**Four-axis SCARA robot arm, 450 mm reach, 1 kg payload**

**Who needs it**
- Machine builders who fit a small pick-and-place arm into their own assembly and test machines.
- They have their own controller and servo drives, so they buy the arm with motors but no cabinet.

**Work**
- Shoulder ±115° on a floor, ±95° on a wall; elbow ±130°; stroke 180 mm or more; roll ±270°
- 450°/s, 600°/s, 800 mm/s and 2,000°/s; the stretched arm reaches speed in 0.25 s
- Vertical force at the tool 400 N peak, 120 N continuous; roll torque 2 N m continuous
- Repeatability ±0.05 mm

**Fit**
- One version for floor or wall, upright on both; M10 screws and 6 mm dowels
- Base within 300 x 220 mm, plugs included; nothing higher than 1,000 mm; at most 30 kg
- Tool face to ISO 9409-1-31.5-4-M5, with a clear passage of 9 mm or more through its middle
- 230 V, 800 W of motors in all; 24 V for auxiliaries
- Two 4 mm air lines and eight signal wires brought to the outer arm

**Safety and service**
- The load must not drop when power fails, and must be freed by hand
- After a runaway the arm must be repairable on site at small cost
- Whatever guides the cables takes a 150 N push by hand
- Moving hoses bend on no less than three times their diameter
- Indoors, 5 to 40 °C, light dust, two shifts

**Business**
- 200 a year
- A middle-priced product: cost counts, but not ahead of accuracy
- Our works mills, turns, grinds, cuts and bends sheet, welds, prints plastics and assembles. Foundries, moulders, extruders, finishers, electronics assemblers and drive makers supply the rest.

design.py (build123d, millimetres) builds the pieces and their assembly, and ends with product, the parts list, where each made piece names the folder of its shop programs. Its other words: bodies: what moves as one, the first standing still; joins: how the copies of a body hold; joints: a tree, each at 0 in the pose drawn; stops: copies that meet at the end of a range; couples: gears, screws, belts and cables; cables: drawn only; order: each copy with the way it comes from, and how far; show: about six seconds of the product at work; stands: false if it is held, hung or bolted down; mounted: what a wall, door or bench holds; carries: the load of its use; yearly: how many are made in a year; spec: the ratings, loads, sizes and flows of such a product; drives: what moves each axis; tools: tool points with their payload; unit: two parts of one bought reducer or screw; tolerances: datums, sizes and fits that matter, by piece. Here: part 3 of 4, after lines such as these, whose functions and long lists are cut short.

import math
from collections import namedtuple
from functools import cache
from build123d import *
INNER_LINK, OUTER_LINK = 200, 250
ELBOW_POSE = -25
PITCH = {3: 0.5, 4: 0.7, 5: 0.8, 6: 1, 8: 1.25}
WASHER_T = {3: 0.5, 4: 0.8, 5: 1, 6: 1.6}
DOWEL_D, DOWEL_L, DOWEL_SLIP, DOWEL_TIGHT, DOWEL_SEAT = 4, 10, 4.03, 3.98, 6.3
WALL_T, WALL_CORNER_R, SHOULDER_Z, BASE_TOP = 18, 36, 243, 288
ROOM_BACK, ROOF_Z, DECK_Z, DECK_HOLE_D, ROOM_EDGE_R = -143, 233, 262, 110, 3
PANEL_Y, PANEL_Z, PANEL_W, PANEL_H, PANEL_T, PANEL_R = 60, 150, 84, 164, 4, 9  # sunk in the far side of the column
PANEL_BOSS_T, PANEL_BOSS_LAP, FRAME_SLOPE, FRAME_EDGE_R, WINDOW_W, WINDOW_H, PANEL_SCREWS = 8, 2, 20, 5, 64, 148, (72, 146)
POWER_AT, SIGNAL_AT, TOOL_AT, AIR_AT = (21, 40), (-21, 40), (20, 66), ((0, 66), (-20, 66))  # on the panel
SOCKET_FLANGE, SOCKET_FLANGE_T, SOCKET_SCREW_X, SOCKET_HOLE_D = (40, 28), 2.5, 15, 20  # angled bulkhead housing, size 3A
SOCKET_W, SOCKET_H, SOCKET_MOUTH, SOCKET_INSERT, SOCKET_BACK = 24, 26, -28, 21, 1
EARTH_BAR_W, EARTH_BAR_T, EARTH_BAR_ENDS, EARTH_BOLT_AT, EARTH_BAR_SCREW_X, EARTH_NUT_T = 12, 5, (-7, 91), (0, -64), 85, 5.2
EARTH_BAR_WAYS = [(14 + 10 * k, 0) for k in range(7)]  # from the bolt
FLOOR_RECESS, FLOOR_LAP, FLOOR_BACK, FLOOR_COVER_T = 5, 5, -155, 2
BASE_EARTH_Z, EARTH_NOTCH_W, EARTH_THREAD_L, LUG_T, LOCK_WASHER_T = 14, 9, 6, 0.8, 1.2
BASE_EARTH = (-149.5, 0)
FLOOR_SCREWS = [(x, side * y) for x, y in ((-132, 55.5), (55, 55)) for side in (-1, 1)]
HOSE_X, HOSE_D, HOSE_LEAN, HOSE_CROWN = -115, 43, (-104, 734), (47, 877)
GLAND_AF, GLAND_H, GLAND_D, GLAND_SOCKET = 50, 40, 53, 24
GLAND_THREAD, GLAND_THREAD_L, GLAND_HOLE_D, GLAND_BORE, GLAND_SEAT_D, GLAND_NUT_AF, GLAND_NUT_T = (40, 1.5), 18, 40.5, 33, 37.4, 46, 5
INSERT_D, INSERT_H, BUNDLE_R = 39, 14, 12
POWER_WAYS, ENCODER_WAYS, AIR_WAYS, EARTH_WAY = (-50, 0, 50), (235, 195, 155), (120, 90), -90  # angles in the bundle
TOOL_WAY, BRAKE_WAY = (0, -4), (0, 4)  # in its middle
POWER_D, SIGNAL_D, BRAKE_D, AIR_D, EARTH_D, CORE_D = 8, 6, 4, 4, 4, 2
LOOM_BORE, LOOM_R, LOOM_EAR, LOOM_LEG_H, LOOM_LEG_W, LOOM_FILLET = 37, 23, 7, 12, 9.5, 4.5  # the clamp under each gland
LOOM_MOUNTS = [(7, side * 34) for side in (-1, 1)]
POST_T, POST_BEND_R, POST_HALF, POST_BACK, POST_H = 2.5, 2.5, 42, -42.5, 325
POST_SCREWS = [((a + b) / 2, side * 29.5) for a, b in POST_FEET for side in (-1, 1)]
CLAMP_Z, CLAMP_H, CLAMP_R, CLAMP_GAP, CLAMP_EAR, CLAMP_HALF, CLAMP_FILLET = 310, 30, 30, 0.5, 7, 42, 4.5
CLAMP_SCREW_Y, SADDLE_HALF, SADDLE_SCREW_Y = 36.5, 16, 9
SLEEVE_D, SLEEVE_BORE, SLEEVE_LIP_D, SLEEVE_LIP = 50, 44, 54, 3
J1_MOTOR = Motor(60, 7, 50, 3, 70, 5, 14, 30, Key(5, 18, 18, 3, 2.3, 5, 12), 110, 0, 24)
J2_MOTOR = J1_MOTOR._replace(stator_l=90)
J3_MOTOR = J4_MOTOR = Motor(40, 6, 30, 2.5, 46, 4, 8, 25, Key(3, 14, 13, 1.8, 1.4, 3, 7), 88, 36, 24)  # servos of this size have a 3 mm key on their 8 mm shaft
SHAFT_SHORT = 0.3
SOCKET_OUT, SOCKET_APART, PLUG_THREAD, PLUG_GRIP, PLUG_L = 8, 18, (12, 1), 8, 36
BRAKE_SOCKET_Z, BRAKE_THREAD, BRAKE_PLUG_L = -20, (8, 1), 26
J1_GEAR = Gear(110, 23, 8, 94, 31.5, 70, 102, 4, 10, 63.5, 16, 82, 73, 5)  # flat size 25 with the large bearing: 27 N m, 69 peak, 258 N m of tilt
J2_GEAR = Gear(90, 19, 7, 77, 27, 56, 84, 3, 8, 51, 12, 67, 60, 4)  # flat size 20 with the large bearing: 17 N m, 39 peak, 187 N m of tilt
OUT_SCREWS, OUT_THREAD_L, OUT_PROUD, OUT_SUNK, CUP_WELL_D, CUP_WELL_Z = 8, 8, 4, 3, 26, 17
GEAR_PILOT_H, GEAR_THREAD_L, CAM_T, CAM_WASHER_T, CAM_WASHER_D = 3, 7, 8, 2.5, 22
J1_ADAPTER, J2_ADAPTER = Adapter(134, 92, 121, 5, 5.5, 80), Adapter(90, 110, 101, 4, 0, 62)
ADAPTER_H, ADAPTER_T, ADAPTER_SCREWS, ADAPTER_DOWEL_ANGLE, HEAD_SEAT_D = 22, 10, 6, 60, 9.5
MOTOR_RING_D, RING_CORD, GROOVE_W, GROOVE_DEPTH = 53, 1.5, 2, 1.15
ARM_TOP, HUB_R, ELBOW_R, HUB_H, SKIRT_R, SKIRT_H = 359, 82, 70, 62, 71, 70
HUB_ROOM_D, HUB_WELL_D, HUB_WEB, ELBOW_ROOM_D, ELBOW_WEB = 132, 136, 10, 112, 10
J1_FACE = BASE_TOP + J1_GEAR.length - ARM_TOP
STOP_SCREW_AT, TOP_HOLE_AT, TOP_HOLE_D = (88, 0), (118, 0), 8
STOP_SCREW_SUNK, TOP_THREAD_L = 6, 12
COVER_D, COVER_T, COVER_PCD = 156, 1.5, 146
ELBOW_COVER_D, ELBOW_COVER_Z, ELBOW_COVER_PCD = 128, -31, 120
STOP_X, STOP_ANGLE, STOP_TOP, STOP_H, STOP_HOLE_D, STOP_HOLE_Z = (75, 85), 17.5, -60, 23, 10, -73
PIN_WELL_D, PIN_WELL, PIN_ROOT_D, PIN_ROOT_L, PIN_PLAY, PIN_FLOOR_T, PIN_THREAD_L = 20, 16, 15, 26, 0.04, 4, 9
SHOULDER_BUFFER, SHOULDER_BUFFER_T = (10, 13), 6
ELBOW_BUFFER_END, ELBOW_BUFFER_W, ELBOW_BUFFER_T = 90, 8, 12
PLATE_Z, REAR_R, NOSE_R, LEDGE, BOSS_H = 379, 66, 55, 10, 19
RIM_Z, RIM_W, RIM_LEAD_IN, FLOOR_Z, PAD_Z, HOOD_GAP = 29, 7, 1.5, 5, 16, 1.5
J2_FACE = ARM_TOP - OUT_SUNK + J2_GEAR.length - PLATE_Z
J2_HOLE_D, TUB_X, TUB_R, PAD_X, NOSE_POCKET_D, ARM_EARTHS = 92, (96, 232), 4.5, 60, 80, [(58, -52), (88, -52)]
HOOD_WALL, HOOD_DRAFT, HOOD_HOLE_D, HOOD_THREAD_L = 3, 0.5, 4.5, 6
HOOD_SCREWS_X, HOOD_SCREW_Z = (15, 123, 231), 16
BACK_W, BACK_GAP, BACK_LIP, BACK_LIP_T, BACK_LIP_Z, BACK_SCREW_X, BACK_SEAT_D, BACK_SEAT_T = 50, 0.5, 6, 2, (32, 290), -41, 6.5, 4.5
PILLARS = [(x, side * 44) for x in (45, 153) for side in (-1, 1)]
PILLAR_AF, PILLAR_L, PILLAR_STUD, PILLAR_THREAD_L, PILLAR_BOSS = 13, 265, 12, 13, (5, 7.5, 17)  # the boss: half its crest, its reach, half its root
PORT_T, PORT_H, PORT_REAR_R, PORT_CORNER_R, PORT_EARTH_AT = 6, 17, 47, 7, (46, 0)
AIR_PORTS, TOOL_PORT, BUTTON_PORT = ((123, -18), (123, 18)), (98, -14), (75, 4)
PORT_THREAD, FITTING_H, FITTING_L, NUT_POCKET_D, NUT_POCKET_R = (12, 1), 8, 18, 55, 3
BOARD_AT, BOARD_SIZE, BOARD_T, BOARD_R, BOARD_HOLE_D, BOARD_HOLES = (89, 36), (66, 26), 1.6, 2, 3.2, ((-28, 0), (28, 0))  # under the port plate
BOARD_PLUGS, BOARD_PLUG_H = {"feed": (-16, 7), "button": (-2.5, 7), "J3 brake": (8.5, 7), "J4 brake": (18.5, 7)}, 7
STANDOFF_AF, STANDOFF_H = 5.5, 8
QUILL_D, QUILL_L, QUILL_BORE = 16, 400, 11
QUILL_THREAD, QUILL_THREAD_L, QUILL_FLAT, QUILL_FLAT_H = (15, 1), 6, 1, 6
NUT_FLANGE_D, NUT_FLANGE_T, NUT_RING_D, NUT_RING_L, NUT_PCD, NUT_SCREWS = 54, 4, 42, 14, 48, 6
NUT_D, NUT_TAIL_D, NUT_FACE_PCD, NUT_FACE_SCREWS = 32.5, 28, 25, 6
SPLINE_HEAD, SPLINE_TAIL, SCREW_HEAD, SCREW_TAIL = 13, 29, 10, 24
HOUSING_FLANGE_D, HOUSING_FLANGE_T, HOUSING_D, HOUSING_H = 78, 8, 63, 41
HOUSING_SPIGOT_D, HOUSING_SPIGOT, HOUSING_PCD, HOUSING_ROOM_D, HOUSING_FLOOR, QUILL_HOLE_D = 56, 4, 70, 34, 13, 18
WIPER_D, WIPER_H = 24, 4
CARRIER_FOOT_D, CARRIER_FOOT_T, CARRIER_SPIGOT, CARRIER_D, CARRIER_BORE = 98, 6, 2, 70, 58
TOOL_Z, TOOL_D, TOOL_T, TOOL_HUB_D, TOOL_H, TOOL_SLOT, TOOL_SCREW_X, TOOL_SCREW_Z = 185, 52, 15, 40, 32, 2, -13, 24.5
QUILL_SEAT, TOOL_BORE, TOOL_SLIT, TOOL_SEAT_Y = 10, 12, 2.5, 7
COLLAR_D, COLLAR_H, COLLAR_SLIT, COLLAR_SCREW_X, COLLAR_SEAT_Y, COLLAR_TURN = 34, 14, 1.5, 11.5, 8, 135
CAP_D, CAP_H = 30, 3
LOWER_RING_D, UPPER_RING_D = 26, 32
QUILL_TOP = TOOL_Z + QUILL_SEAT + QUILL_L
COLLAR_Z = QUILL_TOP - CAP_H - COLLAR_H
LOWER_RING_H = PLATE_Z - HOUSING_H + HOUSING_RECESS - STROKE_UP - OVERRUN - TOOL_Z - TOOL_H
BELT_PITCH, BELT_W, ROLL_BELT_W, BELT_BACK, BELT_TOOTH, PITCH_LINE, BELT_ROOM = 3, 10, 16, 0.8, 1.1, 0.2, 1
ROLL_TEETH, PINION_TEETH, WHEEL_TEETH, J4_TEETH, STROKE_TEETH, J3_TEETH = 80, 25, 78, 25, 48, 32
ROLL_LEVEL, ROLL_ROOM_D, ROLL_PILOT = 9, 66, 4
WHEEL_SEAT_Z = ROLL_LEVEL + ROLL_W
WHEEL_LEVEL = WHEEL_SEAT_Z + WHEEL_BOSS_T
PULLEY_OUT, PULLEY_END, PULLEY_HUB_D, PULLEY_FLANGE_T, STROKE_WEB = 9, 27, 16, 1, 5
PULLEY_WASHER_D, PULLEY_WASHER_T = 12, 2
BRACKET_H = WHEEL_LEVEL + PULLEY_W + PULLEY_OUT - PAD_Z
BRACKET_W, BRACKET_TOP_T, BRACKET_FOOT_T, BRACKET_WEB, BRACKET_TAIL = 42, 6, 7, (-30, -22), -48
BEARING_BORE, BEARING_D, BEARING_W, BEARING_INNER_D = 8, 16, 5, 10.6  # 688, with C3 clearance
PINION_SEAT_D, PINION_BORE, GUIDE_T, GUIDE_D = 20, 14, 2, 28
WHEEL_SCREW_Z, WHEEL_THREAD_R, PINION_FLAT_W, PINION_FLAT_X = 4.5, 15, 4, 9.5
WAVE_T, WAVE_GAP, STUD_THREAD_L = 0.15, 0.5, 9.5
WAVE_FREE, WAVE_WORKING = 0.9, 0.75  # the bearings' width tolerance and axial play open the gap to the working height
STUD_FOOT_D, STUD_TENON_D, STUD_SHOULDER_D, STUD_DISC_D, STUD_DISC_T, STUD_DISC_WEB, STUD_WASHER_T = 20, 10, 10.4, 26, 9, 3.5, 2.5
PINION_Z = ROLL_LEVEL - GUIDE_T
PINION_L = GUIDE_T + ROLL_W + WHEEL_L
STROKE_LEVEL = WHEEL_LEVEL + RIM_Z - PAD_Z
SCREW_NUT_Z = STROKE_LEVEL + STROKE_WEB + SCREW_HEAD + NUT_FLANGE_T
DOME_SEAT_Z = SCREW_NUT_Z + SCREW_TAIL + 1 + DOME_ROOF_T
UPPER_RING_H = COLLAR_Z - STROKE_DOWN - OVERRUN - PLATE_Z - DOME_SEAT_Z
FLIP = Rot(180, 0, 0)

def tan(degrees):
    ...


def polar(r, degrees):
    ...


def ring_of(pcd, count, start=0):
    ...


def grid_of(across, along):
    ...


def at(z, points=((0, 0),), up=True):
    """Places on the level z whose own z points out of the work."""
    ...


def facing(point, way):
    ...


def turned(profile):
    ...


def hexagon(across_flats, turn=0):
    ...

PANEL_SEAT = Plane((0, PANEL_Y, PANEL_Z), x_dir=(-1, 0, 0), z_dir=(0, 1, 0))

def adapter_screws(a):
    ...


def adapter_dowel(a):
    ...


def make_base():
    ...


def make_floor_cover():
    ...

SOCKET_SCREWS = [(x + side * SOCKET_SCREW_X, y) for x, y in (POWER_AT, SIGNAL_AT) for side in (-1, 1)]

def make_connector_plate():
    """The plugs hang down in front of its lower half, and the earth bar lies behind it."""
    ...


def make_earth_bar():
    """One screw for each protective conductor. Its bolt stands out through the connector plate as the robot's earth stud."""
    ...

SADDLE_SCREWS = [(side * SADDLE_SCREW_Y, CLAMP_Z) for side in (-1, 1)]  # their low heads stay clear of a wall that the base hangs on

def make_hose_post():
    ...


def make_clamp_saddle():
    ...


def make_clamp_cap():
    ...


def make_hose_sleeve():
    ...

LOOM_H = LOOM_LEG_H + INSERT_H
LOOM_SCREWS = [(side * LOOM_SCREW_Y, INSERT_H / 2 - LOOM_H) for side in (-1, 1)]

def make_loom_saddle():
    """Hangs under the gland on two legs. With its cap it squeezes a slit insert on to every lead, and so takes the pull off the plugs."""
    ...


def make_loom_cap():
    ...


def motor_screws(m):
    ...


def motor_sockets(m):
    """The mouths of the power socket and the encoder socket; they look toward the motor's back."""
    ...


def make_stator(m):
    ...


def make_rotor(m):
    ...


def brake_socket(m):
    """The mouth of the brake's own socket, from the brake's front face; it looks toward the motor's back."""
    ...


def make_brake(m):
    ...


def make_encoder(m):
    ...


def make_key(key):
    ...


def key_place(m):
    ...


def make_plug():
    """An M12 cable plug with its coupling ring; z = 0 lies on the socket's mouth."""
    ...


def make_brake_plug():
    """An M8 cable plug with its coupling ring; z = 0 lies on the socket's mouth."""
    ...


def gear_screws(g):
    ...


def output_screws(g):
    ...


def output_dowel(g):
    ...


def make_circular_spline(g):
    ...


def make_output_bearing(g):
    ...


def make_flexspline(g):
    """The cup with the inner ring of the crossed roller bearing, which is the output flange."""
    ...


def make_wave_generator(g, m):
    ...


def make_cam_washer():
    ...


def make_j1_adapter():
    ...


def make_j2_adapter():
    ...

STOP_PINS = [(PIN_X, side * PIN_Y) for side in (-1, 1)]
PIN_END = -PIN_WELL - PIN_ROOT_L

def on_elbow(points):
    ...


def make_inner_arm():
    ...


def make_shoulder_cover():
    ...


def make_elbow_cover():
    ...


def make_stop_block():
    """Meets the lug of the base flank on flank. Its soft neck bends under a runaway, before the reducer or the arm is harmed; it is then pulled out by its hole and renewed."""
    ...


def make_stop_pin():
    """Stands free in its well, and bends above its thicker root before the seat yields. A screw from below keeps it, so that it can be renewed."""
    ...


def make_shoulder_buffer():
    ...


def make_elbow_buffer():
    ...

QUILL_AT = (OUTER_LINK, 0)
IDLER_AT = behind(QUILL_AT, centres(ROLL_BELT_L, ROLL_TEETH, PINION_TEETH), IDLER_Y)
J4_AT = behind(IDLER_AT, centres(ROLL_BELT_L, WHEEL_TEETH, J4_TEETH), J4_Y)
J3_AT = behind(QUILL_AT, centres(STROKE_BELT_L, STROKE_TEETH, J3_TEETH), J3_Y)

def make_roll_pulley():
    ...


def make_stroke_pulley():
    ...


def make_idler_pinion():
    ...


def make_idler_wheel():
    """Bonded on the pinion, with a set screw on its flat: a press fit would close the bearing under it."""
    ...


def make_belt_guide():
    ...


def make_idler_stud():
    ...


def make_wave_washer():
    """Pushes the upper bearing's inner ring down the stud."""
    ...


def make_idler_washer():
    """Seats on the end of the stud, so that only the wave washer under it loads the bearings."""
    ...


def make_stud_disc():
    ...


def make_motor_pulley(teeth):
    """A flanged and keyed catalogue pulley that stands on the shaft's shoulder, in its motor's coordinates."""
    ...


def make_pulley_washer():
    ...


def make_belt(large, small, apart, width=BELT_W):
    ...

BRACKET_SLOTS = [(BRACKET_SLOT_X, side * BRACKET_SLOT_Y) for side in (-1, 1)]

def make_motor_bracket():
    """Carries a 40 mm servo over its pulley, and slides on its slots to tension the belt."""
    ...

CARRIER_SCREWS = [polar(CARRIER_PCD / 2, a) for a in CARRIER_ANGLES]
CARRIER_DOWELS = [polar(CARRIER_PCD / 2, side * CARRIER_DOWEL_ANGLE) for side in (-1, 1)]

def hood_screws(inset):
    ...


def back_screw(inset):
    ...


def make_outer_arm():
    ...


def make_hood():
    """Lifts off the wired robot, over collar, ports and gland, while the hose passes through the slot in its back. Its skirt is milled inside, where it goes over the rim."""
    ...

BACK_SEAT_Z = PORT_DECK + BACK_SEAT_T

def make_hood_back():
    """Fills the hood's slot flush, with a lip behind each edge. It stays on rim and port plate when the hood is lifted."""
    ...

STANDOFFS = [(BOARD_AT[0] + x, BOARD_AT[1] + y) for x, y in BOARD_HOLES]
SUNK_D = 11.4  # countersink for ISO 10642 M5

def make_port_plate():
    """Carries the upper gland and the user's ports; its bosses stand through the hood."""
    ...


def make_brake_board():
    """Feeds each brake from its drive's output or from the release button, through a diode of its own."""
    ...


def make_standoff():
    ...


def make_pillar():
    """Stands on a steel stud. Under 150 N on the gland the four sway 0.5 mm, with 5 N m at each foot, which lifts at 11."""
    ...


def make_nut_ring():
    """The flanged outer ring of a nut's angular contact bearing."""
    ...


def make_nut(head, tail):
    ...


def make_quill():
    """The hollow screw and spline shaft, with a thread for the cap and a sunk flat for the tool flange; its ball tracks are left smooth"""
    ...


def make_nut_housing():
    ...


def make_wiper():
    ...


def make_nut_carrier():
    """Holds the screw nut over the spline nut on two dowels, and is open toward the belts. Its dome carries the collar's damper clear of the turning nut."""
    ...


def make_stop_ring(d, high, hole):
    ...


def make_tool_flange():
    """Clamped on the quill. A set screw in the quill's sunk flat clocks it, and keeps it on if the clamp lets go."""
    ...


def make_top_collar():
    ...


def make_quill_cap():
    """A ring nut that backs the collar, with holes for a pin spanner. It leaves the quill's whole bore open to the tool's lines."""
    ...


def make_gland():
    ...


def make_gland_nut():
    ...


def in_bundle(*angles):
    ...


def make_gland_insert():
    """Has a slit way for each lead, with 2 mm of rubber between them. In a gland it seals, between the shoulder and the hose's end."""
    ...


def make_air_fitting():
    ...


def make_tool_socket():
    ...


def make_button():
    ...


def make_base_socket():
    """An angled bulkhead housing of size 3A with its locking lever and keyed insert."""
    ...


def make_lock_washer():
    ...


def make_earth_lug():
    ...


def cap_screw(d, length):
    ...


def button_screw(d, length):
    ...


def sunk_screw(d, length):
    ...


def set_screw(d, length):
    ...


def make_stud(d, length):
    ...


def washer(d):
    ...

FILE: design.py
def make_earth_nut():
    with BuildPart() as p:
        with BuildSketch():
            hexagon(10)
            Circle(3, mode=Mode.SUBTRACT)
        extrude(amount=EARTH_NUT_T)
    return p.part


def make_dowel():
    return turned([(0, 0), (DOWEL_D, 0, 0.4), (DOWEL_D, DOWEL_L, 0.4), (0, DOWEL_L)])


def o_ring(d):
    with BuildPart() as p:
        Torus((d + RING_CORD) / 2, RING_CORD / 2)
    return p.part


def ball_race(play):
    return [(BEARING_INNER_D + play, BEARING_W / 2 - 1), (BEARING_INNER_D + 1.5 + play, BEARING_W / 2), (BEARING_INNER_D + play, BEARING_W / 2 + 1)]


def make_bearing_inner():
    return turned([(BEARING_BORE, 0, 0.2), (BEARING_INNER_D, 0), *ball_race(0), (BEARING_INNER_D, BEARING_W), (BEARING_BORE, BEARING_W, 0.2)])


def make_bearing_outer():
    return turned([(BEARING_INNER_D + 0.05, 0.3), (PINION_BORE - 0.5, 0.3), (PINION_BORE - 0.5, 0), (BEARING_D, 0, 0.2), (BEARING_D, BEARING_W, 0.2), (PINION_BORE - 0.5, BEARING_W),
                   (PINION_BORE - 0.5, BEARING_W - 0.3), (BEARING_INNER_D + 0.05, BEARING_W - 0.3), *ball_race(0.05)[::-1]])


# ---------------------------------------------------------------- where things stand
POST = Pos(HOSE_X, 0, SHOULDER_Z)
PANEL = PANEL_SEAT.location
J1 = Pos(0, 0, BASE_TOP)
ARM = Pos(0, 0, ARM_TOP)
OUTER = Pos(INNER_LINK, 0, PLATE_Z) * Rot(0, 0, ELBOW_POSE)
J2 = OUTER * Pos(0, 0, J2_FACE) * FLIP
J2_OUTPUT = Pos(INNER_LINK, 0, PLATE_Z + J2_FACE) * FLIP
SERVO_1, SERVO_2 = (gear * Pos(0, 0, -ADAPTER_H) for gear in (J1, J2))
BRACKET_3, BRACKET_4 = OUTER * Pos(*J3_AT, RIM_Z), OUTER * Pos(*J4_AT, PAD_Z)
SERVO_3, SERVO_4 = (bracket * Pos(0, 0, BRACKET_H) * FLIP for bracket in (BRACKET_3, BRACKET_4))
SERVOS = ((SERVO_1, J1_MOTOR), (SERVO_2, J2_MOTOR), (SERVO_3, J3_MOTOR), (SERVO_4, J4_MOTOR))
IDLER = OUTER * Pos(*IDLER_AT)
NOSE = OUTER * Pos(OUTER_LINK, 0, 0)
SPLINE_NUT, SCREW_NUT = NOSE * Pos(0, 0, HOUSING_SPIGOT), NOSE * Pos(0, 0, SCREW_NUT_Z) * FLIP
QUILL = Pos(NOSE.position.X, NOSE.position.Y, 0)
COLLAR = QUILL * Pos(0, 0, COLLAR_Z) * Rot(0, 0, COLLAR_TURN)
PORTS = OUTER * Pos(0, 0, RIM_Z + PILLAR_L)
BOARD = PORTS * Pos(*BOARD_AT, -STANDOFF_H) * FLIP
LOOMS = (Pos(HOSE_X, 0, ROOF_Z), PORTS)
GLANDS = (POST, PORTS * Pos(0, 0, PORT_H))
OVER_THE_ARCH = Rot(0, 0, -ELBOW_POSE) * Pos(0, 0, INSERT_H) * Rot(0, 180, 0)  # the bundle comes down the other way up
INSERTS = [frame * Pos(0, 0, z) * turn for frames, z in ((GLANDS, GLAND_H - GLAND_SOCKET - INSERT_H), (LOOMS, -LOOM_H)) for frame, turn in zip(frames, (Location(), OVER_THE_ARCH))]
EARTH_BAR = PANEL * Pos(*EARTH_BOLT_AT) * Rot(0, 0, 90) * FLIP
BAR_LUGS = [EARTH_BAR * place * Rot(0, 0, 90) for place in at(EARTH_BAR_T, EARTH_BAR_WAYS)]
LUGS = [*at(BASE_EARTH_Z, [BASE_EARTH], up=False), PORTS * Pos(*PORT_EARTH_AT, 0) * FLIP, *(OUTER * place for place in at(RIM_Z, ARM_EARTHS)), *BAR_LUGS]
BRAKE_SOCKETS = [servo * Pos(0, 0, -m.stator_l) * brake_socket(m) for servo, m in SERVOS[2:]]
FLANK_R = sum(STOP_X) / 2 / math.cos(math.radians(STOP_ANGLE))
SHOULDER_BUFFERS = [ARM * Rot(0, 0, side * STOP_ANGLE) * Pos(FLANK_R, 0, STOP_TOP - STOP_H + SHOULDER_BUFFER[1] / 2) * Rot(-90 * side, 0, 0) for side in (-1, 1)]
ELBOW_BUFFERS = [OUTER * Pos(0, 0, ELBOW_BUFFER_T - BOSS_H) * FLIP, OUTER * Pos(0, 0, -BOSS_H)]
HOOD_SEAT = (HOOD_SCREW_Z - LEDGE) * tan(HOOD_DRAFT)


def belt_place(large_at, small_at, level):
    turn = math.degrees(math.atan2(small_at[1] - large_at[1], small_at[0] - large_at[0]))
    return OUTER * Pos(*large_at, level + BELT_ROOM / 2) * Rot(0, 0, turn)


def many(frame, places, piece):
    return [frame * place * piece for place in places]


if __name__ == "__main__":
    gland, insert, plug, dowel, cam_washer, fitting = make_gland(), make_gland_insert(), make_plug(), make_dowel(), make_cam_washer(), make_air_fitting()
    nut_ring, bracket, lug, bearing_levels = make_nut_ring(), make_motor_bracket(), make_earth_lug(), (PINION_Z, PINION_Z + PINION_L - BEARING_W)
    socket, tool_socket, ring_z = make_base_socket(), make_tool_socket(), GROOVE_DEPTH / 2
    assembly = Compound(children=[
        Location() * make_base(),  # Base-1
        Pos(0, 0, FLOOR_RECESS - FLOOR_COVER_T) * make_floor_cover(),  # Floor cover-1
        *many(Location(), at(FLOOR_RECESS - FLOOR_COVER_T, FLOOR_SCREWS, up=False), button_screw(4, 8)),  # Floor cover screw
        PANEL * make_connector_plate(),  # Connector plate-1
        *many(PANEL, at(PANEL_T, grid_of(*PANEL_SCREWS)), cap_screw(4, 12)),  # Connector plate screw
        PANEL * Pos(*POWER_AT, PANEL_T) * socket,  # Power socket-1
        PANEL * Pos(*SIGNAL_AT, PANEL_T) * socket,  # Signal socket-1
        *many(PANEL, at(PANEL_T + SOCKET_FLANGE_T, SOCKET_SCREWS), cap_screw(3, 6)),  # Socket screw
        PANEL * Pos(*TOOL_AT, PANEL_T) * tool_socket,  # Tool socket-1
        *many(PANEL, at(PANEL_T, AIR_AT), fitting),  # Air fitting
        EARTH_BAR * make_earth_bar(),  # Earth bar-1
        EARTH_BAR * Pos(EARTH_BAR_SCREW_X, 0, EARTH_BAR_T) * cap_screw(4, 8),  # Earth bar screw-1
        EARTH_BAR * Pos(0, 0, EARTH_BAR_T) * cap_screw(6, 25),  # Earth bolt-1
        *[PANEL * Pos(*EARTH_BOLT_AT, PANEL_T + k * (EARTH_NUT_T + WASHER_T[6])) * make_earth_nut() for k in range(2)],  # Earth nut
        PANEL * Pos(*EARTH_BOLT_AT, PANEL_T + EARTH_NUT_T) * washer(6),  # Earth bolt washer-1
        *[place * lug for place in LUGS],  # Earth lug
        *[place * Pos(0, 0, LUG_T) * make_lock_washer() for place in LUGS],  # Earth washer
        *[place * Pos(0, 0, LUG_T + LOCK_WASHER_T) * cap_screw(4, 6) for place in LUGS],  # Earth screw
        *[place * gland for place in GLANDS],  # Hose gland
        *[place * make_gland_nut() for place in (LOOMS[0] * Rot(0, 0, 30) * FLIP, PORTS)],  # Gland nut
        *[place * insert for place in INSERTS],  # Gland insert

        *[place * make_loom_saddle() for place in LOOMS],  # Loom saddle
        *[place * Rot(0, 0, 180) * make_loom_cap() for place in LOOMS],  # Loom cap
        *[place * facing((-LOOM_EAR, y, z), (-1, 0, 0)) * cap_screw(4, 16) for place in LOOMS for y, z in LOOM_SCREWS],  # Loom clamp screw
        *[place * hole * cap_screw(4, 16) for place, wall in zip(LOOMS, (SHOULDER_Z - ROOF_Z, PORT_T)) for hole in at(wall, LOOM_MOUNTS)],  # Loom saddle screw
        POST * make_hose_post(),  # Hose post-1
        *many(POST, at(POST_T, POST_SCREWS), cap_screw(4, 10)),  # Post screw
        POST * Pos(0, 0, CLAMP_Z - CLAMP_H / 2) * make_clamp_saddle(),  # Clamp saddle-1
        *[POST * facing((POST_BACK, y, z), (-1, 0, 0)) * washer(4) for y, z in SADDLE_SCREWS],  # Saddle washer
        *[POST * facing((POST_BACK - 0.8, y, z), (-1, 0, 0)) * button_screw(4, 12) for y, z in SADDLE_SCREWS],  # Saddle screw
        POST * Pos(0, 0, CLAMP_Z - CLAMP_H / 2 - SLEEVE_LIP) * make_hose_sleeve(),  # Hose sleeve-1
        POST * Pos(0, 0, CLAMP_Z - CLAMP_H / 2) * Rot(0, 0, 180) * make_clamp_cap(),  # Clamp cap-1
        *[POST * facing((CLAMP_EAR, side * CLAMP_SCREW_Y, CLAMP_Z), (1, 0, 0)) * button_screw(4, 14) for side in (-1, 1)],  # Clamp screw

        J1 * make_j1_adapter(),  # J1 adapter-1
        *many(J1, at(-J1_ADAPTER.head_sunk, adapter_screws(J1_ADAPTER)), cap_screw(5, 16)),  # J1 adapter screw
        *many(J1, at(-ADAPTER_T - DOWEL_L / 2, adapter_dowel(J1_ADAPTER)), dowel),  # Adapter dowel
        SERVO_1 * make_stator(J1_MOTOR),  # J1 stator-1
        SERVO_1 * make_rotor(J1_MOTOR),  # J1 rotor-1
        SERVO_1 * Pos(0, 0, -J1_MOTOR.stator_l) * make_encoder(J1_MOTOR),  # J1 encoder-1
        *many(SERVO_1, at(-J1_MOTOR.flange_t, motor_screws(J1_MOTOR), up=False), cap_screw(5, 16)),  # J1 motor screw
        *[servo * Pos(0, 0, ring_z) * o_ring(MOTOR_RING_D) for servo in (SERVO_1, SERVO_2)],  # Motor O-ring
        *[servo * key_place(m) * make_key(m.key) for servo, m in SERVOS[:2]],  # Key
        J1 * make_wave_generator(J1_GEAR, J1_MOTOR),  # J1 wave generator-1
        *[gear * Pos(0, 0, CAM_T) * cam_washer for gear in (J1, J2)],  # Cam washer
        *[gear * Pos(0, 0, CAM_T + CAM_WASHER_T) * cap_screw(5, 12) for gear in (J1, J2)],  # Cam screw
        J1 * Pos(0, 0, -ring_z) * o_ring(J1_ADAPTER.ring_d),  # J1 O-ring-1
        J1 * make_circular_spline(J1_GEAR),  # J1 circular spline-1
        J1 * make_output_bearing(J1_GEAR),  # J1 output bearing-1
        J1 * make_flexspline(J1_GEAR),  # J1 flexspline-1
        *many(J1, at(J1_GEAR.flange_t, gear_screws(J1_GEAR)), cap_screw(4, 30)),  # J1 gear screw

        ARM * make_inner_arm(),  # Inner arm-1
        *many(ARM, at(J1_FACE - DOWEL_L / 2, output_dowel(J1_GEAR)), dowel),  # Output dowel
        *many(ARM, at(-OUT_SUNK - DOWEL_L / 2, on_elbow(output_dowel(J2_GEAR))), dowel),  # Output dowel
        *many(ARM, at(J1_FACE + HUB_WEB, output_screws(J1_GEAR)), cap_screw(5, 16)),  # J1 output screw
        ARM * make_shoulder_cover(),  # Shoulder cover-1
        *many(ARM, at(COVER_T, ring_of(COVER_PCD, 4, 45)), button_screw(3, 8)),  # Shoulder cover screw
        ARM * make_stop_block(),  # Stop block-1
        ARM * Pos(*STOP_SCREW_AT, -STOP_SCREW_SUNK) * cap_screw(5, 16),  # Stop block screw-1
        *[place * make_shoulder_buffer() for place in SHOULDER_BUFFERS],  # Shoulder buffer
        *many(ARM, at(0, STOP_PINS), make_stop_pin()),  # Stop pin
        *many(ARM, at(PIN_END - PIN_FLOOR_T, STOP_PINS, up=False), cap_screw(5, 12)),  # Stop pin screw
        *many(ARM, at(-OUT_SUNK - ELBOW_WEB, on_elbow(output_screws(J2_GEAR)), up=False), cap_screw(4, 16)),  # J2 output screw
        ARM * Pos(INNER_LINK, 0, ELBOW_COVER_Z - COVER_T) * make_elbow_cover(),  # Elbow cover-1
        *many(ARM, at(ELBOW_COVER_Z - COVER_T, on_elbow(ring_of(ELBOW_COVER_PCD, 4, 45)), up=False), button_screw(3, 8)),  # Elbow cover screw

        J2 * make_j2_adapter(),  # J2 adapter-1
        *many(J2, at(-ADAPTER_H, adapter_screws(J2_ADAPTER), up=False), cap_screw(4, 20)),  # J2 adapter screw
        *many(J2, at(-ADAPTER_T - DOWEL_L / 2, adapter_dowel(J2_ADAPTER)), dowel),  # Adapter dowel
        SERVO_2 * make_stator(J2_MOTOR),  # J2 stator-1
        SERVO_2 * make_rotor(J2_MOTOR),  # J2 rotor-1
        SERVO_2 * Pos(0, 0, -J2_MOTOR.stator_l) * make_encoder(J2_MOTOR),  # J2 encoder-1
        *many(SERVO_2, at(-J2_MOTOR.flange_t, motor_screws(J2_MOTOR), up=False), cap_screw(5, 16)),  # J2 motor screw
        J2 * make_wave_generator(J2_GEAR, J2_MOTOR),  # J2 wave generator-1
        J2 * Pos(0, 0, -ring_z) * o_ring(J2_ADAPTER.ring_d),  # J2 O-ring-1
        J2 * make_circular_spline(J2_GEAR),  # J2 circular spline-1
        J2 * make_output_bearing(J2_GEAR),  # J2 output bearing-1
        J2_OUTPUT * make_flexspline(J2_GEAR),  # J2 flexspline-1
        *many(J2, at(J2_GEAR.flange_t, gear_screws(J2_GEAR)), cap_screw(3, 25)),  # J2 gear screw

        OUTER * make_outer_arm(),  # Outer arm-1
        *[place * make_elbow_buffer() for place in ELBOW_BUFFERS],  # Elbow buffer
        NOSE * make_nut_housing(),  # Nut housing-1
        NOSE * Pos(0, 0, HOUSING_FLOOR - HOUSING_H - WIPER_H) * make_wiper(),  # Wiper-1
        *many(NOSE, at(FLOOR_Z, ring_of(HOUSING_PCD, 4, 45)), button_screw(4, 12)),  # Housing screw
        SPLINE_NUT * nut_ring,  # Spline nut bearing-1
        SPLINE_NUT * make_nut(SPLINE_HEAD, SPLINE_TAIL),  # Spline nut-1
        *many(SPLINE_NUT, at(NUT_FLANGE_T, ring_of(NUT_PCD, NUT_SCREWS)), cap_screw(3, 10)),  # Spline nut screw
        NOSE * Pos(0, 0, WHEEL_SEAT_Z) * FLIP * make_roll_pulley(),  # Roll pulley-1
        *many(NOSE, at(WHEEL_SEAT_Z, ring_of(NUT_FACE_PCD, NUT_FACE_SCREWS)), cap_screw(3, 12)),  # Roll pulley screw
        NOSE * Pos(0, 0, RIM_Z) * make_nut_carrier(),  # Nut carrier-1
        *many(NOSE, at(RIM_Z - DOWEL_L / 2, CARRIER_DOWELS), dowel),  # Carrier dowel
        *many(NOSE, at(RIM_Z + CARRIER_FOOT_T, CARRIER_SCREWS), cap_screw(4, 12)),  # Carrier screw
        SCREW_NUT * nut_ring,  # Screw nut bearing-1
        SCREW_NUT * make_nut(SCREW_HEAD, SCREW_TAIL),  # Screw nut-1
        *many(SCREW_NUT, at(NUT_FLANGE_T, ring_of(NUT_PCD, NUT_SCREWS)), cap_screw(3, 10)),  # Screw nut screw
        NOSE * Pos(0, 0, STROKE_LEVEL) * make_stroke_pulley(),  # Stroke pulley-1
        *many(NOSE, at(STROKE_LEVEL, ring_of(NUT_FACE_PCD, NUT_FACE_SCREWS), up=False), cap_screw(3, 12)),  # Stroke pulley screw
        NOSE * Pos(0, 0, DOME_SEAT_Z) * make_stop_ring(UPPER_RING_D, UPPER_RING_H, QUILL_HOLE_D),  # Upper stop ring-1

        IDLER * Pos(0, 0, FLOOR_Z) * make_idler_stud(),  # Idler stud-1
        IDLER * FLIP * make_stud_disc(),  # Stud disc-1
        IDLER * FLIP * Pos(0, 0, STUD_DISC_WEB) * cap_screw(4, 12),  # Stud screw-1
        *[IDLER * Pos(0, 0, z) * make_bearing_inner() for z in bearing_levels],  # Idler bearing inner
        *[IDLER * Pos(0, 0, z) * make_bearing_outer() for z in bearing_levels],  # Idler bearing outer
        IDLER * Pos(0, 0, PINION_Z + PINION_L) * make_wave_washer(),  # Wave washer-1
        IDLER * Pos(0, 0, PINION_Z) * make_idler_pinion(),  # Idler pinion-1
        IDLER * Pos(0, 0, PINION_Z) * make_belt_guide(),  # Belt guide-1
        IDLER * Pos(0, 0, WHEEL_SEAT_Z) * make_idler_wheel(),  # Idler wheel-1
        IDLER * Pos(0, 0, PINION_Z + PINION_L + WAVE_GAP) * make_idler_washer(),  # Idler washer-1
        IDLER * Pos(0, 0, PINION_Z + PINION_L + WAVE_GAP + STUD_WASHER_T) * cap_screw(4, 10),  # Idler screw-1

        *[place * bracket for place in (BRACKET_3, BRACKET_4)],  # Motor bracket
        *[place * slot * washer(5) for place in (BRACKET_3, BRACKET_4) for slot in at(BRACKET_FOOT_T, BRACKET_SLOTS)],  # Bracket washer
        *[place * slot * cap_screw(5, 16) for place in (BRACKET_3, BRACKET_4) for slot in at(BRACKET_FOOT_T + 1, BRACKET_SLOTS)],  # Bracket screw
        SERVO_3 * make_stator(J3_MOTOR),  # J3 stator-1
        SERVO_3 * make_rotor(J3_MOTOR),  # J3 rotor-1
        SERVO_3 * Pos(0, 0, -J3_MOTOR.stator_l) * make_brake(J3_MOTOR),  # J3 brake-1
        SERVO_3 * Pos(0, 0, -J3_MOTOR.stator_l - J3_MOTOR.brake_l) * make_encoder(J3_MOTOR),  # J3 encoder-1
        *many(SERVO_3, at(-J3_MOTOR.flange_t, motor_screws(J3_MOTOR), up=False), cap_screw(4, 12)),  # J3 motor screw
        SERVO_3 * make_motor_pulley(J3_TEETH),  # J3 pulley-1
        SERVO_4 * make_stator(J4_MOTOR),  # J4 stator-1
        SERVO_4 * make_rotor(J4_MOTOR),  # J4 rotor-1
        SERVO_4 * Pos(0, 0, -J4_MOTOR.stator_l) * make_brake(J4_MOTOR),  # J4 brake-1
        SERVO_4 * Pos(0, 0, -J4_MOTOR.stator_l - J4_MOTOR.brake_l) * make_encoder(J4_MOTOR),  # J4 encoder-1
        *many(SERVO_4, at(-J4_MOTOR.flange_t, motor_screws(J4_MOTOR), up=False), cap_screw(4, 12)),  # J4 motor screw
        SERVO_4 * make_motor_pulley(J4_TEETH),  # J4 pulley-1
        *[servo * key_place(m) * make_key(m.key) for servo, m in SERVOS[2:]],  # Pulley key
        *[servo * Pos(0, 0, PULLEY_END) * make_pulley_washer() for servo in (SERVO_3, SERVO_4)],  # Pulley washer
        *[servo * Pos(0, 0, PULLEY_END + PULLEY_WASHER_T) * cap_screw(3, 10) for servo in (SERVO_3, SERVO_4)],  # Pulley screw
        IDLER * facing((PINION_FLAT_X + 4, 0, WHEEL_SEAT_Z + WHEEL_SCREW_Z), (1, 0, 0)) * set_screw(3, 4),  # Set screw-1
        belt_place(QUILL_AT, IDLER_AT, ROLL_LEVEL) * make_belt(ROLL_TEETH, PINION_TEETH, math.dist(QUILL_AT, IDLER_AT), ROLL_BELT_W),  # Roll belt-1
        belt_place(IDLER_AT, J4_AT, WHEEL_LEVEL) * make_belt(WHEEL_TEETH, J4_TEETH, math.dist(IDLER_AT, J4_AT)),  # Idler belt-1
        belt_place(QUILL_AT, J3_AT, STROKE_LEVEL) * make_belt(STROKE_TEETH, J3_TEETH, math.dist(QUILL_AT, J3_AT)),  # Stroke belt-1
        *[servo * motor_sockets(m)[0] * plug for servo, m in SERVOS],  # Power plug
        *[servo * motor_sockets(m)[1] * plug for servo, m in SERVOS],  # Encoder plug
        *[place * make_brake_plug() for place in BRAKE_SOCKETS],  # Brake plug

        *many(OUTER, at(RIM_Z, PILLARS), make_pillar()),  # Pillar
        *many(OUTER, at(RIM_Z + PILLAR_STUD, PILLARS), make_stud(6, 2 * PILLAR_STUD)),  # Pillar stud
        PORTS * make_port_plate(),  # Port plate-1
        *many(PORTS, at(PORT_T - (SUNK_D - 2.24 * 5) / 2, PILLARS), sunk_screw(5, 16)),  # Port plate screw
        *many(PORTS, at(PORT_H, AIR_PORTS), fitting),  # Air fitting
        PORTS * Pos(*TOOL_PORT, PORT_H) * tool_socket,  # Tool socket-2
        PORTS * Pos(*BUTTON_PORT, PORT_H) * make_button(),  # Brake release button-1
        *many(PORTS, at(0, STANDOFFS, up=False), make_standoff()),  # Board standoff
        BOARD * make_brake_board(),  # Brake board-1
        *many(BOARD, at(BOARD_T, BOARD_HOLES), cap_screw(3, 6)),  # Board screw
        OUTER * make_hood(),  # Hood-1
        *many(OUTER, hood_screws(HOOD_SEAT), washer(3)),  # Hood washer
        *many(OUTER, hood_screws(HOOD_SEAT - WASHER_T[3]), button_screw(3, 8)),  # Hood screw
        OUTER * make_hood_back(),  # Hood back-1
        *many(OUTER, [back_screw(HOOD_SEAT), Pos(BACK_SCREW_X, 0, BACK_SEAT_Z)], button_screw(3, 10)),  # Hood back screw

        QUILL * Pos(0, 0, TOOL_Z + QUILL_SEAT) * make_quill(),  # Quill-1
        COLLAR * make_top_collar(),  # Top collar-1
        COLLAR * facing((COLLAR_SCREW_X, COLLAR_SEAT_Y, COLLAR_H / 2), (0, 1, 0)) * cap_screw(4, 16),  # Collar screw-1
        QUILL * Pos(0, 0, QUILL_TOP - CAP_H) * make_quill_cap(),  # Quill cap-1
        QUILL * Pos(0, 0, TOOL_Z + TOOL_H) * make_stop_ring(LOWER_RING_D, LOWER_RING_H, QUILL_D - 0.5),  # Lower stop ring-1
        QUILL * Pos(0, 0, TOOL_Z) * make_tool_flange(),  # Tool flange-1
        QUILL * Pos(0, 0, TOOL_Z) * facing((TOOL_SCREW_X, TOOL_SEAT_Y, TOOL_SCREW_Z), (0, 1, 0)) * cap_screw(5, 20),  # Tool flange screw-1
        QUILL * Pos(0, 0, TOOL_Z) * facing((QUILL_D / 2 - QUILL_FLAT + 10, 0, TOOL_SCREW_Z), (1, 0, 0)) * set_screw(5, 10),  # Clocking screw-1
    ])

# ---------------------------------------------------------------- harness
# Supply: the servo drives stand in the host machine's cabinet, and their leads end at the base's connector plate.
#   Power socket, 12 poles and earth, 400 V 10 A: four motor feeds from 230 V drives, in screened flexing leads of 4 x 0.75 mm2 with M12 plugs for 12 A.
#     The drives' limits, continuous and peak, keep each motor within its gear and belts: J1 1.4 and 3.7 A, J2 1.1 and 2.3 A, J3 0.9 and 2.1 A, J4 0.9 and 2.5 A.
#     Fuses and overload protection are in the cabinet.
#   Earth bar, one conductor to a screw: the socket's earth contact, the earth cores of the four motor leads, and 2.5 mm2 to the base and to the outer arm; from there
#     a wire goes on to the port plate. The bar's M6 bolt is the outside stud for a second earth of 10 mm2. The leads' screens end on the sockets' metal housings.
#   Signal socket, 20 of 21 poles, 50 V: four batteryless multi-turn encoders (5 V 0.15 A and a data pair each, which also reports the motor's temperature),
#     and the brake lead of 4 x 0.34 mm2 (AWG 22, for its XH plug): the J3 and J4 drives' brake outputs (24 V 0.3 A each), the release supply and their return.
#   Release supply, 24 V 0.6 A: from the cabinet's control supply, ahead of the stop circuit, with a fuse of its own; without mains, from the 24 V 1.2 Ah
#     battery unit that is packed with the arm. It stands in the cabinet, is charged by the 24 V supply, and feeds those two poles only.
#   Brake board: the brake lead, the release button and each brake have a latching plug on it. Each brake is fed through one diode from its drive and through another
#     from the button, so that neither drive lifts the other's brake; a suppressor lies across each coil. No 24 V core shares a lead or a plug with a motor's feed.
#   Tool sockets, 8 poles: eight cores from the base to the hood for the tool's signals and 24 V, fused at 2 A.
#   A clamp under each gland holds every lead; the loom is unplugged at motors and board, and comes out with the connector plate.
#   The buyer's plugs hang down along the column, 100 mm from the shoulder's axis at most, and the tool flange never comes nearer than 117. Their cables leave over the foot,
#     below the flange's lowest point of 82 mm. The controller keeps the tool out of the base's outline, and tool, outer arm and hood off the hose post, with 30 mm to spare.
#     On a wall it keeps both arms and the tool as far off the wall, and the shoulder within 108 degrees.
#   The cabinet's two-channel stop and guard circuit makes a category 1 stop: the drives brake at peak torque, then torque is removed and both brakes fall.
#     When the supply fails the drives short the windings. They also slow each axis toward the ends of its range. The robot works behind that guard.
#   Shoulder, elbow and roll are mastered on their pairs of zero marks, the stroke on the lower stop ring; the encoder's index then gives the exact zero.
# The hose is a protective conduit without pressure. It bends on 88 mm at the ends of the shoulder's range, and the 8 mm leads in it on 76; both are ordered for that flexing radius.
# Shoulder and elbow also twist the loom between the glands: every lead in the hose is a robot lead, with a wound screen if it has one, rated for 360 degrees a metre each way.
Z_UP, Z_DOWN, FORWARD, BACKWARD, INWARD, OUTWARD = (0, 0, 1), (0, 0, -1), (1, 0, 0), (-1, 0, 0), (0, -1, 0), (0, 1, 0)
GLAND_2_Z = PLATE_Z + RIM_Z + PILLAR_L + PORT_H


def spot(body, place, way):
    return [body, [round(v, 2) for v in place.position], list(way)]


def hose_way(dx=0.0, dy=0.0):
    """From the lower gland's socket over the arch to the upper one's, dx and dy off the hose's middle."""
    low = GLAND_H - GLAND_SOCKET
    return [spot("base", POST * Pos(dx, dy, low), Z_UP), spot("base", POST * Pos(dx, dy, POST_H + SLEEVE_LIP), Z_UP),
            spot("base", Pos(HOSE_LEAN[0] + dx, dy, HOSE_LEAN[1]), (0.15, 0, 1)), spot("inner arm", Pos(HOSE_CROWN[0], dy, HOSE_CROWN[1] - dx), (1, 0, 0)),
            spot("outer arm", Pos(INNER_LINK - dx, dy, GLAND_2_Z + GLAND_H), Z_DOWN), spot("outer arm", Pos(INNER_LINK - dx, dy, GLAND_2_Z + low), Z_DOWN)]


def from_panel(place, depth):
    return spot("base", PANEL * Pos(*place, -depth), INWARD)


def lead(d, finish, start, way, *ends):
    """From the connector plate through both loom clamps, both glands and the hose, at that place in the bundle."""
    dx, dy = way
    below = spot("base", LOOMS[0] * Pos(dx, dy, -LOOM_H), Z_UP)
    under_plate = spot("outer arm", Pos(INNER_LINK - dx, dy, GLAND_2_Z - PORT_H - LOOM_H), Z_DOWN)
    return {"d": d, "finish": finish, "through": [*start, below, *hose_way(dx, dy), under_plate, *ends]}


def wire(d, finish, *through):
    return {"d": d, "finish": finish, "through": list(through)}


def plug_end(axis, which):
    servo, motor = SERVOS[axis - 1]
    return spot("base" if axis == 1 else "outer arm", servo * motor_sockets(motor)[which] * Pos(0, 0, PLUG_L), Z_UP if axis == 1 else Z_DOWN)


def port_end(place):
    return spot("outer arm", PORTS * Pos(*place, PORT_H - FITTING_L), Z_UP)


def board_end(plug, way):
    return spot("outer arm", BOARD * Pos(*BOARD_PLUGS[plug], BOARD_T + BOARD_PLUG_H), way)


def under_ports(x, y, drop, heading=0):
    return spot("outer arm", PORTS * Pos(x, y, -drop), (*polar(1, ELBOW_POSE + heading), 0))


def in_base(x, y, z, way):
    return spot("base", Pos(x, y, z), way)


def falling(x, y, z):
    return spot("outer arm", OUTER * Pos(x, y, z), Z_DOWN)


def hanging(socket, pin, x):
    """Out of a socket's back, and down between the connector plate and the shoulder's motor."""
    return [from_panel([a + b for a, b in zip(socket, pin)], SOCKET_BACK), in_base(x, HANG_Y, HANG_Z, Z_DOWN)]


def slack(y, z, way):
    """The loop that lets the connector plate be lifted out, and up into the box."""
    return [in_base(-66, y, z, (-1, -0.3, 0)), in_base(HOSE_X + way[0], way[1], HANG_Z, Z_UP)]


def lug_end(lug, way=1):
    """The mouth of a lug's barrel; with -1, for a wire that ends there."""
    return spot("outer arm" if lug in LUGS[1:4] else "base", lug * Pos(14, 0, 2.25), [round(way * v, 3) for v in Plane(lug).x_dir])


HANG_Y, HANG_Z = 35, 164
POWER_PINS, SIGNAL_PINS = ring_of(11.5, 4, 225), ring_of(13, 5, 90)
POWER_HANGS, SIGNAL_HANGS = (-6, -33, -24, -15), (5, 12, 19, 26, 33)
BASE_LUG, PORT_LUG, ARM_LUG, LINK_LUG, *MOTOR_LUGS, BOND_LUG, HOSE_LUG, SUPPLY_LUG = LUGS
ORANGE, GREEN, BLUE, GREY, EARTH = "orange rubber", "green rubber", "blue plastic", "grey rubber", "yellow rubber"
cables = [
    wire(HOSE_D, "black rubber", *hose_way()),
    wire(POWER_D, ORANGE, *hanging(POWER_AT, POWER_PINS[0], POWER_HANGS[0]), in_base(-6, HANG_Y, 130, Z_DOWN), in_base(-22, 13, 102, (-0.6, -0.8, 0)), plug_end(1, 0)),
    wire(SIGNAL_D, GREEN, *hanging(SIGNAL_AT, SIGNAL_PINS[0], SIGNAL_HANGS[0]), in_base(5, HANG_Y, 136, Z_DOWN), in_base(-16, 22, 110, (-0.85, -0.5, 0)), plug_end(1, 1)),
    *[lead(POWER_D, ORANGE, hanging(POWER_AT, POWER_PINS[k], POWER_HANGS[k]) + slack(30, 132 - 10 * k, way), way, plug_end(k + 1, 0)) for k, way in enumerate(in_bundle(*POWER_WAYS), 1)],
    *[lead(SIGNAL_D, GREEN, hanging(SIGNAL_AT, SIGNAL_PINS[k], SIGNAL_HANGS[k]) + slack(22, 94 - 7 * k, way), way, plug_end(k + 1, 1)) for k, way in enumerate(in_bundle(*ENCODER_WAYS), 1)],
    lead(SIGNAL_D, GREY, hanging(SIGNAL_AT, SIGNAL_PINS[4], SIGNAL_HANGS[4]) + slack(22, 66, BRAKE_WAY), BRAKE_WAY, under_ports(38, 20, 58, 20), board_end("feed", Z_UP)),
    wire(BRAKE_D, GREY, board_end("button", Z_DOWN), under_ports(82, 16, 34, -115), port_end(BUTTON_PORT)),
    *[wire(BRAKE_D, GREY, board_end(plug, Z_DOWN), spot("outer arm", place * Pos(0, 0, BRAKE_PLUG_L), Z_DOWN)) for plug, place in zip(("J3 brake", "J4 brake"), BRAKE_SOCKETS)],
    lead(SIGNAL_D, GREY, [from_panel(TOOL_AT, FITTING_L - PANEL_T), in_base(-48, 25, 205, (-0.8, -0.1, -0.6)), in_base(-90, 8, 165, (-1, -0.5, 0))], TOOL_WAY,
         under_ports(50, -8, 56), port_end(TOOL_PORT)),
    *[lead(AIR_D, BLUE, [from_panel(low, FITTING_L - PANEL_T), in_base(-low[0] - 14, 33, z, BACKWARD), in_base(-62, 28, z - 30, (-0.5, -0.1, -1)), in_base(-94, 20, z - 56, BACKWARD)], way,
           under_ports(65, high[1] / 2, 66), port_end(high)) for low, high, way, z in zip(AIR_AT, AIR_PORTS, in_bundle(*AIR_WAYS), (216, 222))],
    wire(EARTH_D, EARTH, from_panel(POWER_AT, SOCKET_BACK), in_base(-26, 46, 174, Z_DOWN), lug_end(SUPPLY_LUG, -1)),
    wire(EARTH_D, EARTH, lug_end(BOND_LUG), in_base(-46, 42, 110, (-0.3, -0.1, -1)), in_base(-80, 30, 40, (-1, -0.4, -0.8)), lug_end(BASE_LUG, -1)),
    lead(EARTH_D, EARTH, [lug_end(HOSE_LUG), *slack(38, 134, in_bundle(EARTH_WAY)[0])], in_bundle(EARTH_WAY)[0], falling(58, -26, 200), falling(84, -51, 110), falling(84, -51, 45), lug_end(ARM_LUG, -1)),
    wire(EARTH_D, EARTH, lug_end(PORT_LUG), falling(82, -22, 268), falling(96, -50, 215), falling(115, -51, 45), lug_end(LINK_LUG, -1)),
    # Each motor lead is stripped behind the power socket; there its earth core leaves the other three, for the bar.
    *[wire(CORE_D, EARTH, in_base(x, HANG_Y, HANG_Z, Z_DOWN), in_base(-24, 42 + 2 * k, lug.position.Z + 10, Z_DOWN), lug_end(lug, -1))
      for k, (x, lug) in enumerate(zip(POWER_HANGS, MOTOR_LUGS))],
]


# ---------------------------------------------------------------- product
def made(name, material, finish):
    return {"folder": name.lower().replace(" ", "_"), "material": material, "finish": finish}

def bought(what, finish, grams, material="steel", *threads):
    return {"bought": what, "finish": finish, "grams": grams, "material": material, **({"threads": list(threads)} if threads else {})}


def thread(male, size, start, end):
    d, pitch = size if isinstance(size, tuple) else (size, PITCH[size])
    return {"male": male, "d": d, "pitch": pitch, "from": list(start), "to": list(end)}


def holes(d, points, z, depth):
    return [thread(False, d, (x, y, z), (x, y, z - depth)) for x, y in points]


def servo_pieces(axis, m, what, grams):
    sockets = [thread(True, PLUG_THREAD, place.position, (place * Pos(0, 0, -PLUG_GRIP)).position) for place in motor_sockets(m)]
    centre = holes(m.key.end_screw, [(0, 0)], m.shaft_l - SHAFT_SHORT, m.key.end_thread)
    pieces = {f"{axis} stator": bought(what, "black paint", grams[0], "aluminium", *sockets), f"{axis} rotor": bought(what, "steel", grams[1], "steel", *centre),
              f"{axis} encoder": bought(what, "dark red plastic", grams[2], "aluminium")}
    brake = thread(True, BRAKE_THREAD, brake_socket(m).position, (brake_socket(m) * Pos(0, 0, -PLUG_GRIP)).position)
    return pieces | ({f"{axis} brake": bought(what, "dark grey paint", grams[3], "steel", brake)} if m.brake_l else {})


def gear_pieces(axis, g, what, grams):
    return {f"{axis} circular spline": bought(what, "steel", grams[0]), f"{axis} output bearing": bought(what, "blackened steel", grams[1]),
            f"{axis} flexspline": bought(what, "steel", grams[2], "steel", *holes(g.out_screw, output_screws(g), g.length, OUT_THREAD_L)),
            f"{axis} wave generator": bought(what, "steel", grams[3])}


def panel_thread(size, length):
    return thread(True, size, (0, 0, 0), (0, 0, -length))


ALU, SHEET, STEEL, BRIGHT, BLACK = "aluminium 6061-T6", "aluminium 5052-H32", "free-cutting steel 11SMnPb30", "aluminium", "#141414 anodised"
MADE = {
    "Base": ("aluminium A356", "#9a9f9b paint"), "Floor cover": (SHEET, BRIGHT), "Connector plate": (SHEET, BRIGHT), "Hose post": ("structural steel S355", "black paint"),
    "Clamp saddle": (ALU, BLACK), "Clamp cap": (ALU, BLACK), "Hose sleeve": ("acetal (POM)", "black plastic"),
    "J1 adapter": (ALU, BRIGHT), "J2 adapter": (ALU, BRIGHT), "Cam washer": (STEEL, "blackened steel"),
    "Inner arm": (ALU, BLACK), "Shoulder cover": (SHEET, BRIGHT), "Elbow cover": (SHEET, BLACK), "Stop block": ("mild steel S235", "blackened steel"),
    "Stop pin": ("mild steel S235", "blackened steel"), "Shoulder buffer": ("rubber NBR", "black rubber"), "Elbow buffer": ("rubber NBR", "#c4c4c4 plastic"),
    "Outer arm": (ALU, BRIGHT), "Nut housing": (ALU, BRIGHT), "Nut carrier": (ALU, BRIGHT), "Roll pulley": (ALU, BRIGHT), "Stroke pulley": (ALU, BRIGHT),
    "Idler stud": ("steel C45", "blackened steel"), "Stud disc": (ALU, BRIGHT), "Idler washer": (STEEL, "blackened steel"), "Idler pinion": (ALU, BRIGHT),
    "Belt guide": (ALU, BRIGHT), "Idler wheel": (ALU, BRIGHT), "Motor bracket": (ALU, BRIGHT), "Pulley washer": (STEEL, "blackened steel"), "Pillar": (ALU, BRIGHT),
    "Port plate": (ALU, BLACK), "Hood": ("PA6", "#101010 plastic"), "Hood back": ("PA12", "#101010 plastic"),
    "Top collar": (ALU, BRIGHT), "Quill cap": (STEEL, "blackened steel"), "Tool flange": (ALU, BLACK),
    "Loom saddle": (ALU, BRIGHT), "Loom cap": (ALU, BRIGHT), "Earth bar": ("brass C360", "tin"), "Brake board": ("FR4", "green plastic"),
}
STANDARD = {
    "ISO4762 M3x6": ["Socket screw", "Board screw"], "ISO4762 M3x10": ["Spline nut screw", "Screw nut screw", "Pulley screw"], "ISO4762 M3x12": ["Roll pulley screw", "Stroke pulley screw"],
    "ISO4762 M3x25": ["J2 gear screw"], "ISO4762 M4x6": ["Earth screw"], "ISO4762 M4x8": ["Earth bar screw"], "ISO4762 M4x10": ["Post screw", "Idler screw"],
    "ISO4762 M4x12": ["Connector plate screw", "Carrier screw", "Stud screw", "J3 motor screw", "J4 motor screw"],
    "ISO4762 M4x16": ["Collar screw", "J2 output screw", "Loom clamp screw", "Loom saddle screw"], "ISO4762 M4x20": ["J2 adapter screw"], "ISO4762 M4x30": ["J1 gear screw"],
    "ISO4762 M5x12": ["Cam screw", "Stop pin screw"], "ISO4762 M5x16": ["J1 motor screw", "J2 motor screw", "J1 adapter screw", "J1 output screw", "Bracket screw", "Stop block screw"],
    "ISO4762 M5x20": ["Tool flange screw"], "ISO4762 M6x25": ["Earth bolt"], "ISO4032 M6": ["Earth nut"],
    "ISO7380 M3x8": ["Shoulder cover screw", "Elbow cover screw", "Hood screw"], "ISO7380 M3x10": ["Hood back screw"], "ISO7380 M4x8": ["Floor cover screw"],
    "ISO7380 M4x12": ["Housing screw", "Saddle screw"], "ISO7380 M4x14": ["Clamp screw"],
    "ISO10642 M5x16": ["Port plate screw"], "ISO4026 M3x4": ["Set screw"], "ISO4026 M5x10": ["Clocking screw"], "ROD M6x24": ["Pillar stud"],
    "ISO7089 M3": ["Hood washer"], "ISO7089 M4": ["Saddle washer"], "ISO7089 M5": ["Bracket washer"], "ISO7089 M6": ["Earth bolt washer"],
    "ISO2338 4x10": ["Adapter dowel", "Output dowel", "Carrier dowel"], "BEARING 688": ["Idler bearing inner", "Idler bearing outer"],
    "ORING 53x1.5": ["Motor O-ring"], "ORING 62x1.5": ["J2 O-ring"], "ORING 80x1.5": ["J1 O-ring"],
}
QUILL_SET = "ball screw and spline set 1616, hollow shaft 400 long with machined ends, two rotating nuts, the spline nut's balls caged"
SERVO = "with keyed shaft, shaft seal, thermal sensor and batteryless multi-turn absolute encoder"
pieces = {
    **{name: made(name, *how) for name, how in MADE.items()},
    **{name: {"bought": size} for size, names in STANDARD.items() for name in names},
    **servo_pieces("J1", J1_MOTOR, f"AC servo motor 230 V 400 W 1.27 N m, 60 flange, {SERVO}", (900, 330, 90)),
    **servo_pieces("J2", J2_MOTOR, f"AC servo motor 230 V 200 W 0.64 N m, 60 flange, {SERVO}", (600, 230, 90)),
    **servo_pieces("J3", J3_MOTOR, f"AC servo motor 230 V 100 W 0.32 N m, 40 flange, 24 V holding brake, {SERVO}, for the stroke", (330, 110, 50, 210)),
    **servo_pieces("J4", J4_MOTOR, f"AC servo motor 230 V 100 W 0.32 N m, 40 flange, 24 V holding brake, {SERVO}, for the roll", (330, 110, 50, 210)),
    **gear_pieces("J1", J1_GEAR, "flat strain wave reducer size 25, 50:1, with large crossed roller bearing for 258 N m", (410, 540, 580, 170)),
    **gear_pieces("J2", J2_GEAR, "flat strain wave reducer size 20, 50:1, with large crossed roller bearing for 187 N m", (240, 270, 320, 110)),
    "Key": bought("parallel key DIN 6885 A 5x5x18", "steel", 3), "Pulley key": bought("parallel key DIN 6885 A 3x3x14", "steel", 1),
    "Quill": bought(QUILL_SET, "chrome", 330, "steel", thread(True, QUILL_THREAD, (0, 0, QUILL_L - QUILL_THREAD_L), (0, 0, QUILL_L))),
    "Spline nut bearing": bought(QUILL_SET, "steel", 80), "Screw nut bearing": bought(QUILL_SET, "steel", 80),
    "Spline nut": bought(QUILL_SET, "steel", 190, "steel", *holes(3, ring_of(NUT_FACE_PCD, NUT_FACE_SCREWS), NUT_FLANGE_T + SPLINE_HEAD, 8)),
    "Screw nut": bought(QUILL_SET, "steel", 160, "steel", *holes(3, ring_of(NUT_FACE_PCD, NUT_FACE_SCREWS), NUT_FLANGE_T + SCREW_HEAD, 8)),
    "J3 pulley": bought(f"timing pulley AT3, {J3_TEETH} teeth, zero gap, flanged, bore 8 with keyway", BRIGHT, 29, "aluminium"),
    "J4 pulley": bought(f"timing pulley AT3, {J4_TEETH} teeth, zero gap, flanged, bore 8 with keyway", BRIGHT, 20, "aluminium"),
    "Roll belt": bought("timing belt AT3 300 x 16, steel cords", "black rubber", 11, "rubber"), "Idler belt": bought("timing belt AT3 300 x 10, steel cords", "black rubber", 7, "rubber"),
    "Stroke belt": bought("timing belt AT3 417 x 10, steel cords", "black rubber", 8, "rubber"),
    "Wiper": bought("rod wiper 16 x 24 x 4, NBR", "black rubber", 1, "rubber NBR"),
    "Wave washer": bought(f"bearing preload wave washer 8.2 x 10.4 x {WAVE_T}, {WAVE_FREE} high when free", "steel", 0.04, "spring steel") | {"flexible": True},
    "Upper stop ring": bought("polyurethane damper ring 32 x 18 x 6", "black rubber", 4, "TPU"),
    "Lower stop ring": bought("polyurethane damper ring 26 x 15.5 x 16", "black rubber", 6, "TPU"),
    "Hose gland": bought("swivel conduit gland M40x1.5, long thread, for NW36 hose", "black plastic", 50, "PA6", panel_thread(GLAND_THREAD, GLAND_THREAD_L)),
    "Gland nut": bought("lock nut M40x1.5", "nickel", 22, "brass", thread(False, GLAND_THREAD, (0, 0, 0), (0, 0, GLAND_NUT_T))),
    "Gland insert": bought("slit multi-hole seal insert for an M40 gland, 3 x 8, 5 x 6 and 3 x 4", "black rubber", 14, "rubber NBR"),
    "Air fitting": bought("push-in bulkhead union for 4 mm tube, M12x1", "nickel", 16, "brass", panel_thread(PORT_THREAD, FITTING_L)),
    "Tool socket": bought("M12 panel socket, 8 poles, 30 V 2 A", "nickel", 15, "brass", panel_thread(PORT_THREAD, FITTING_L)),
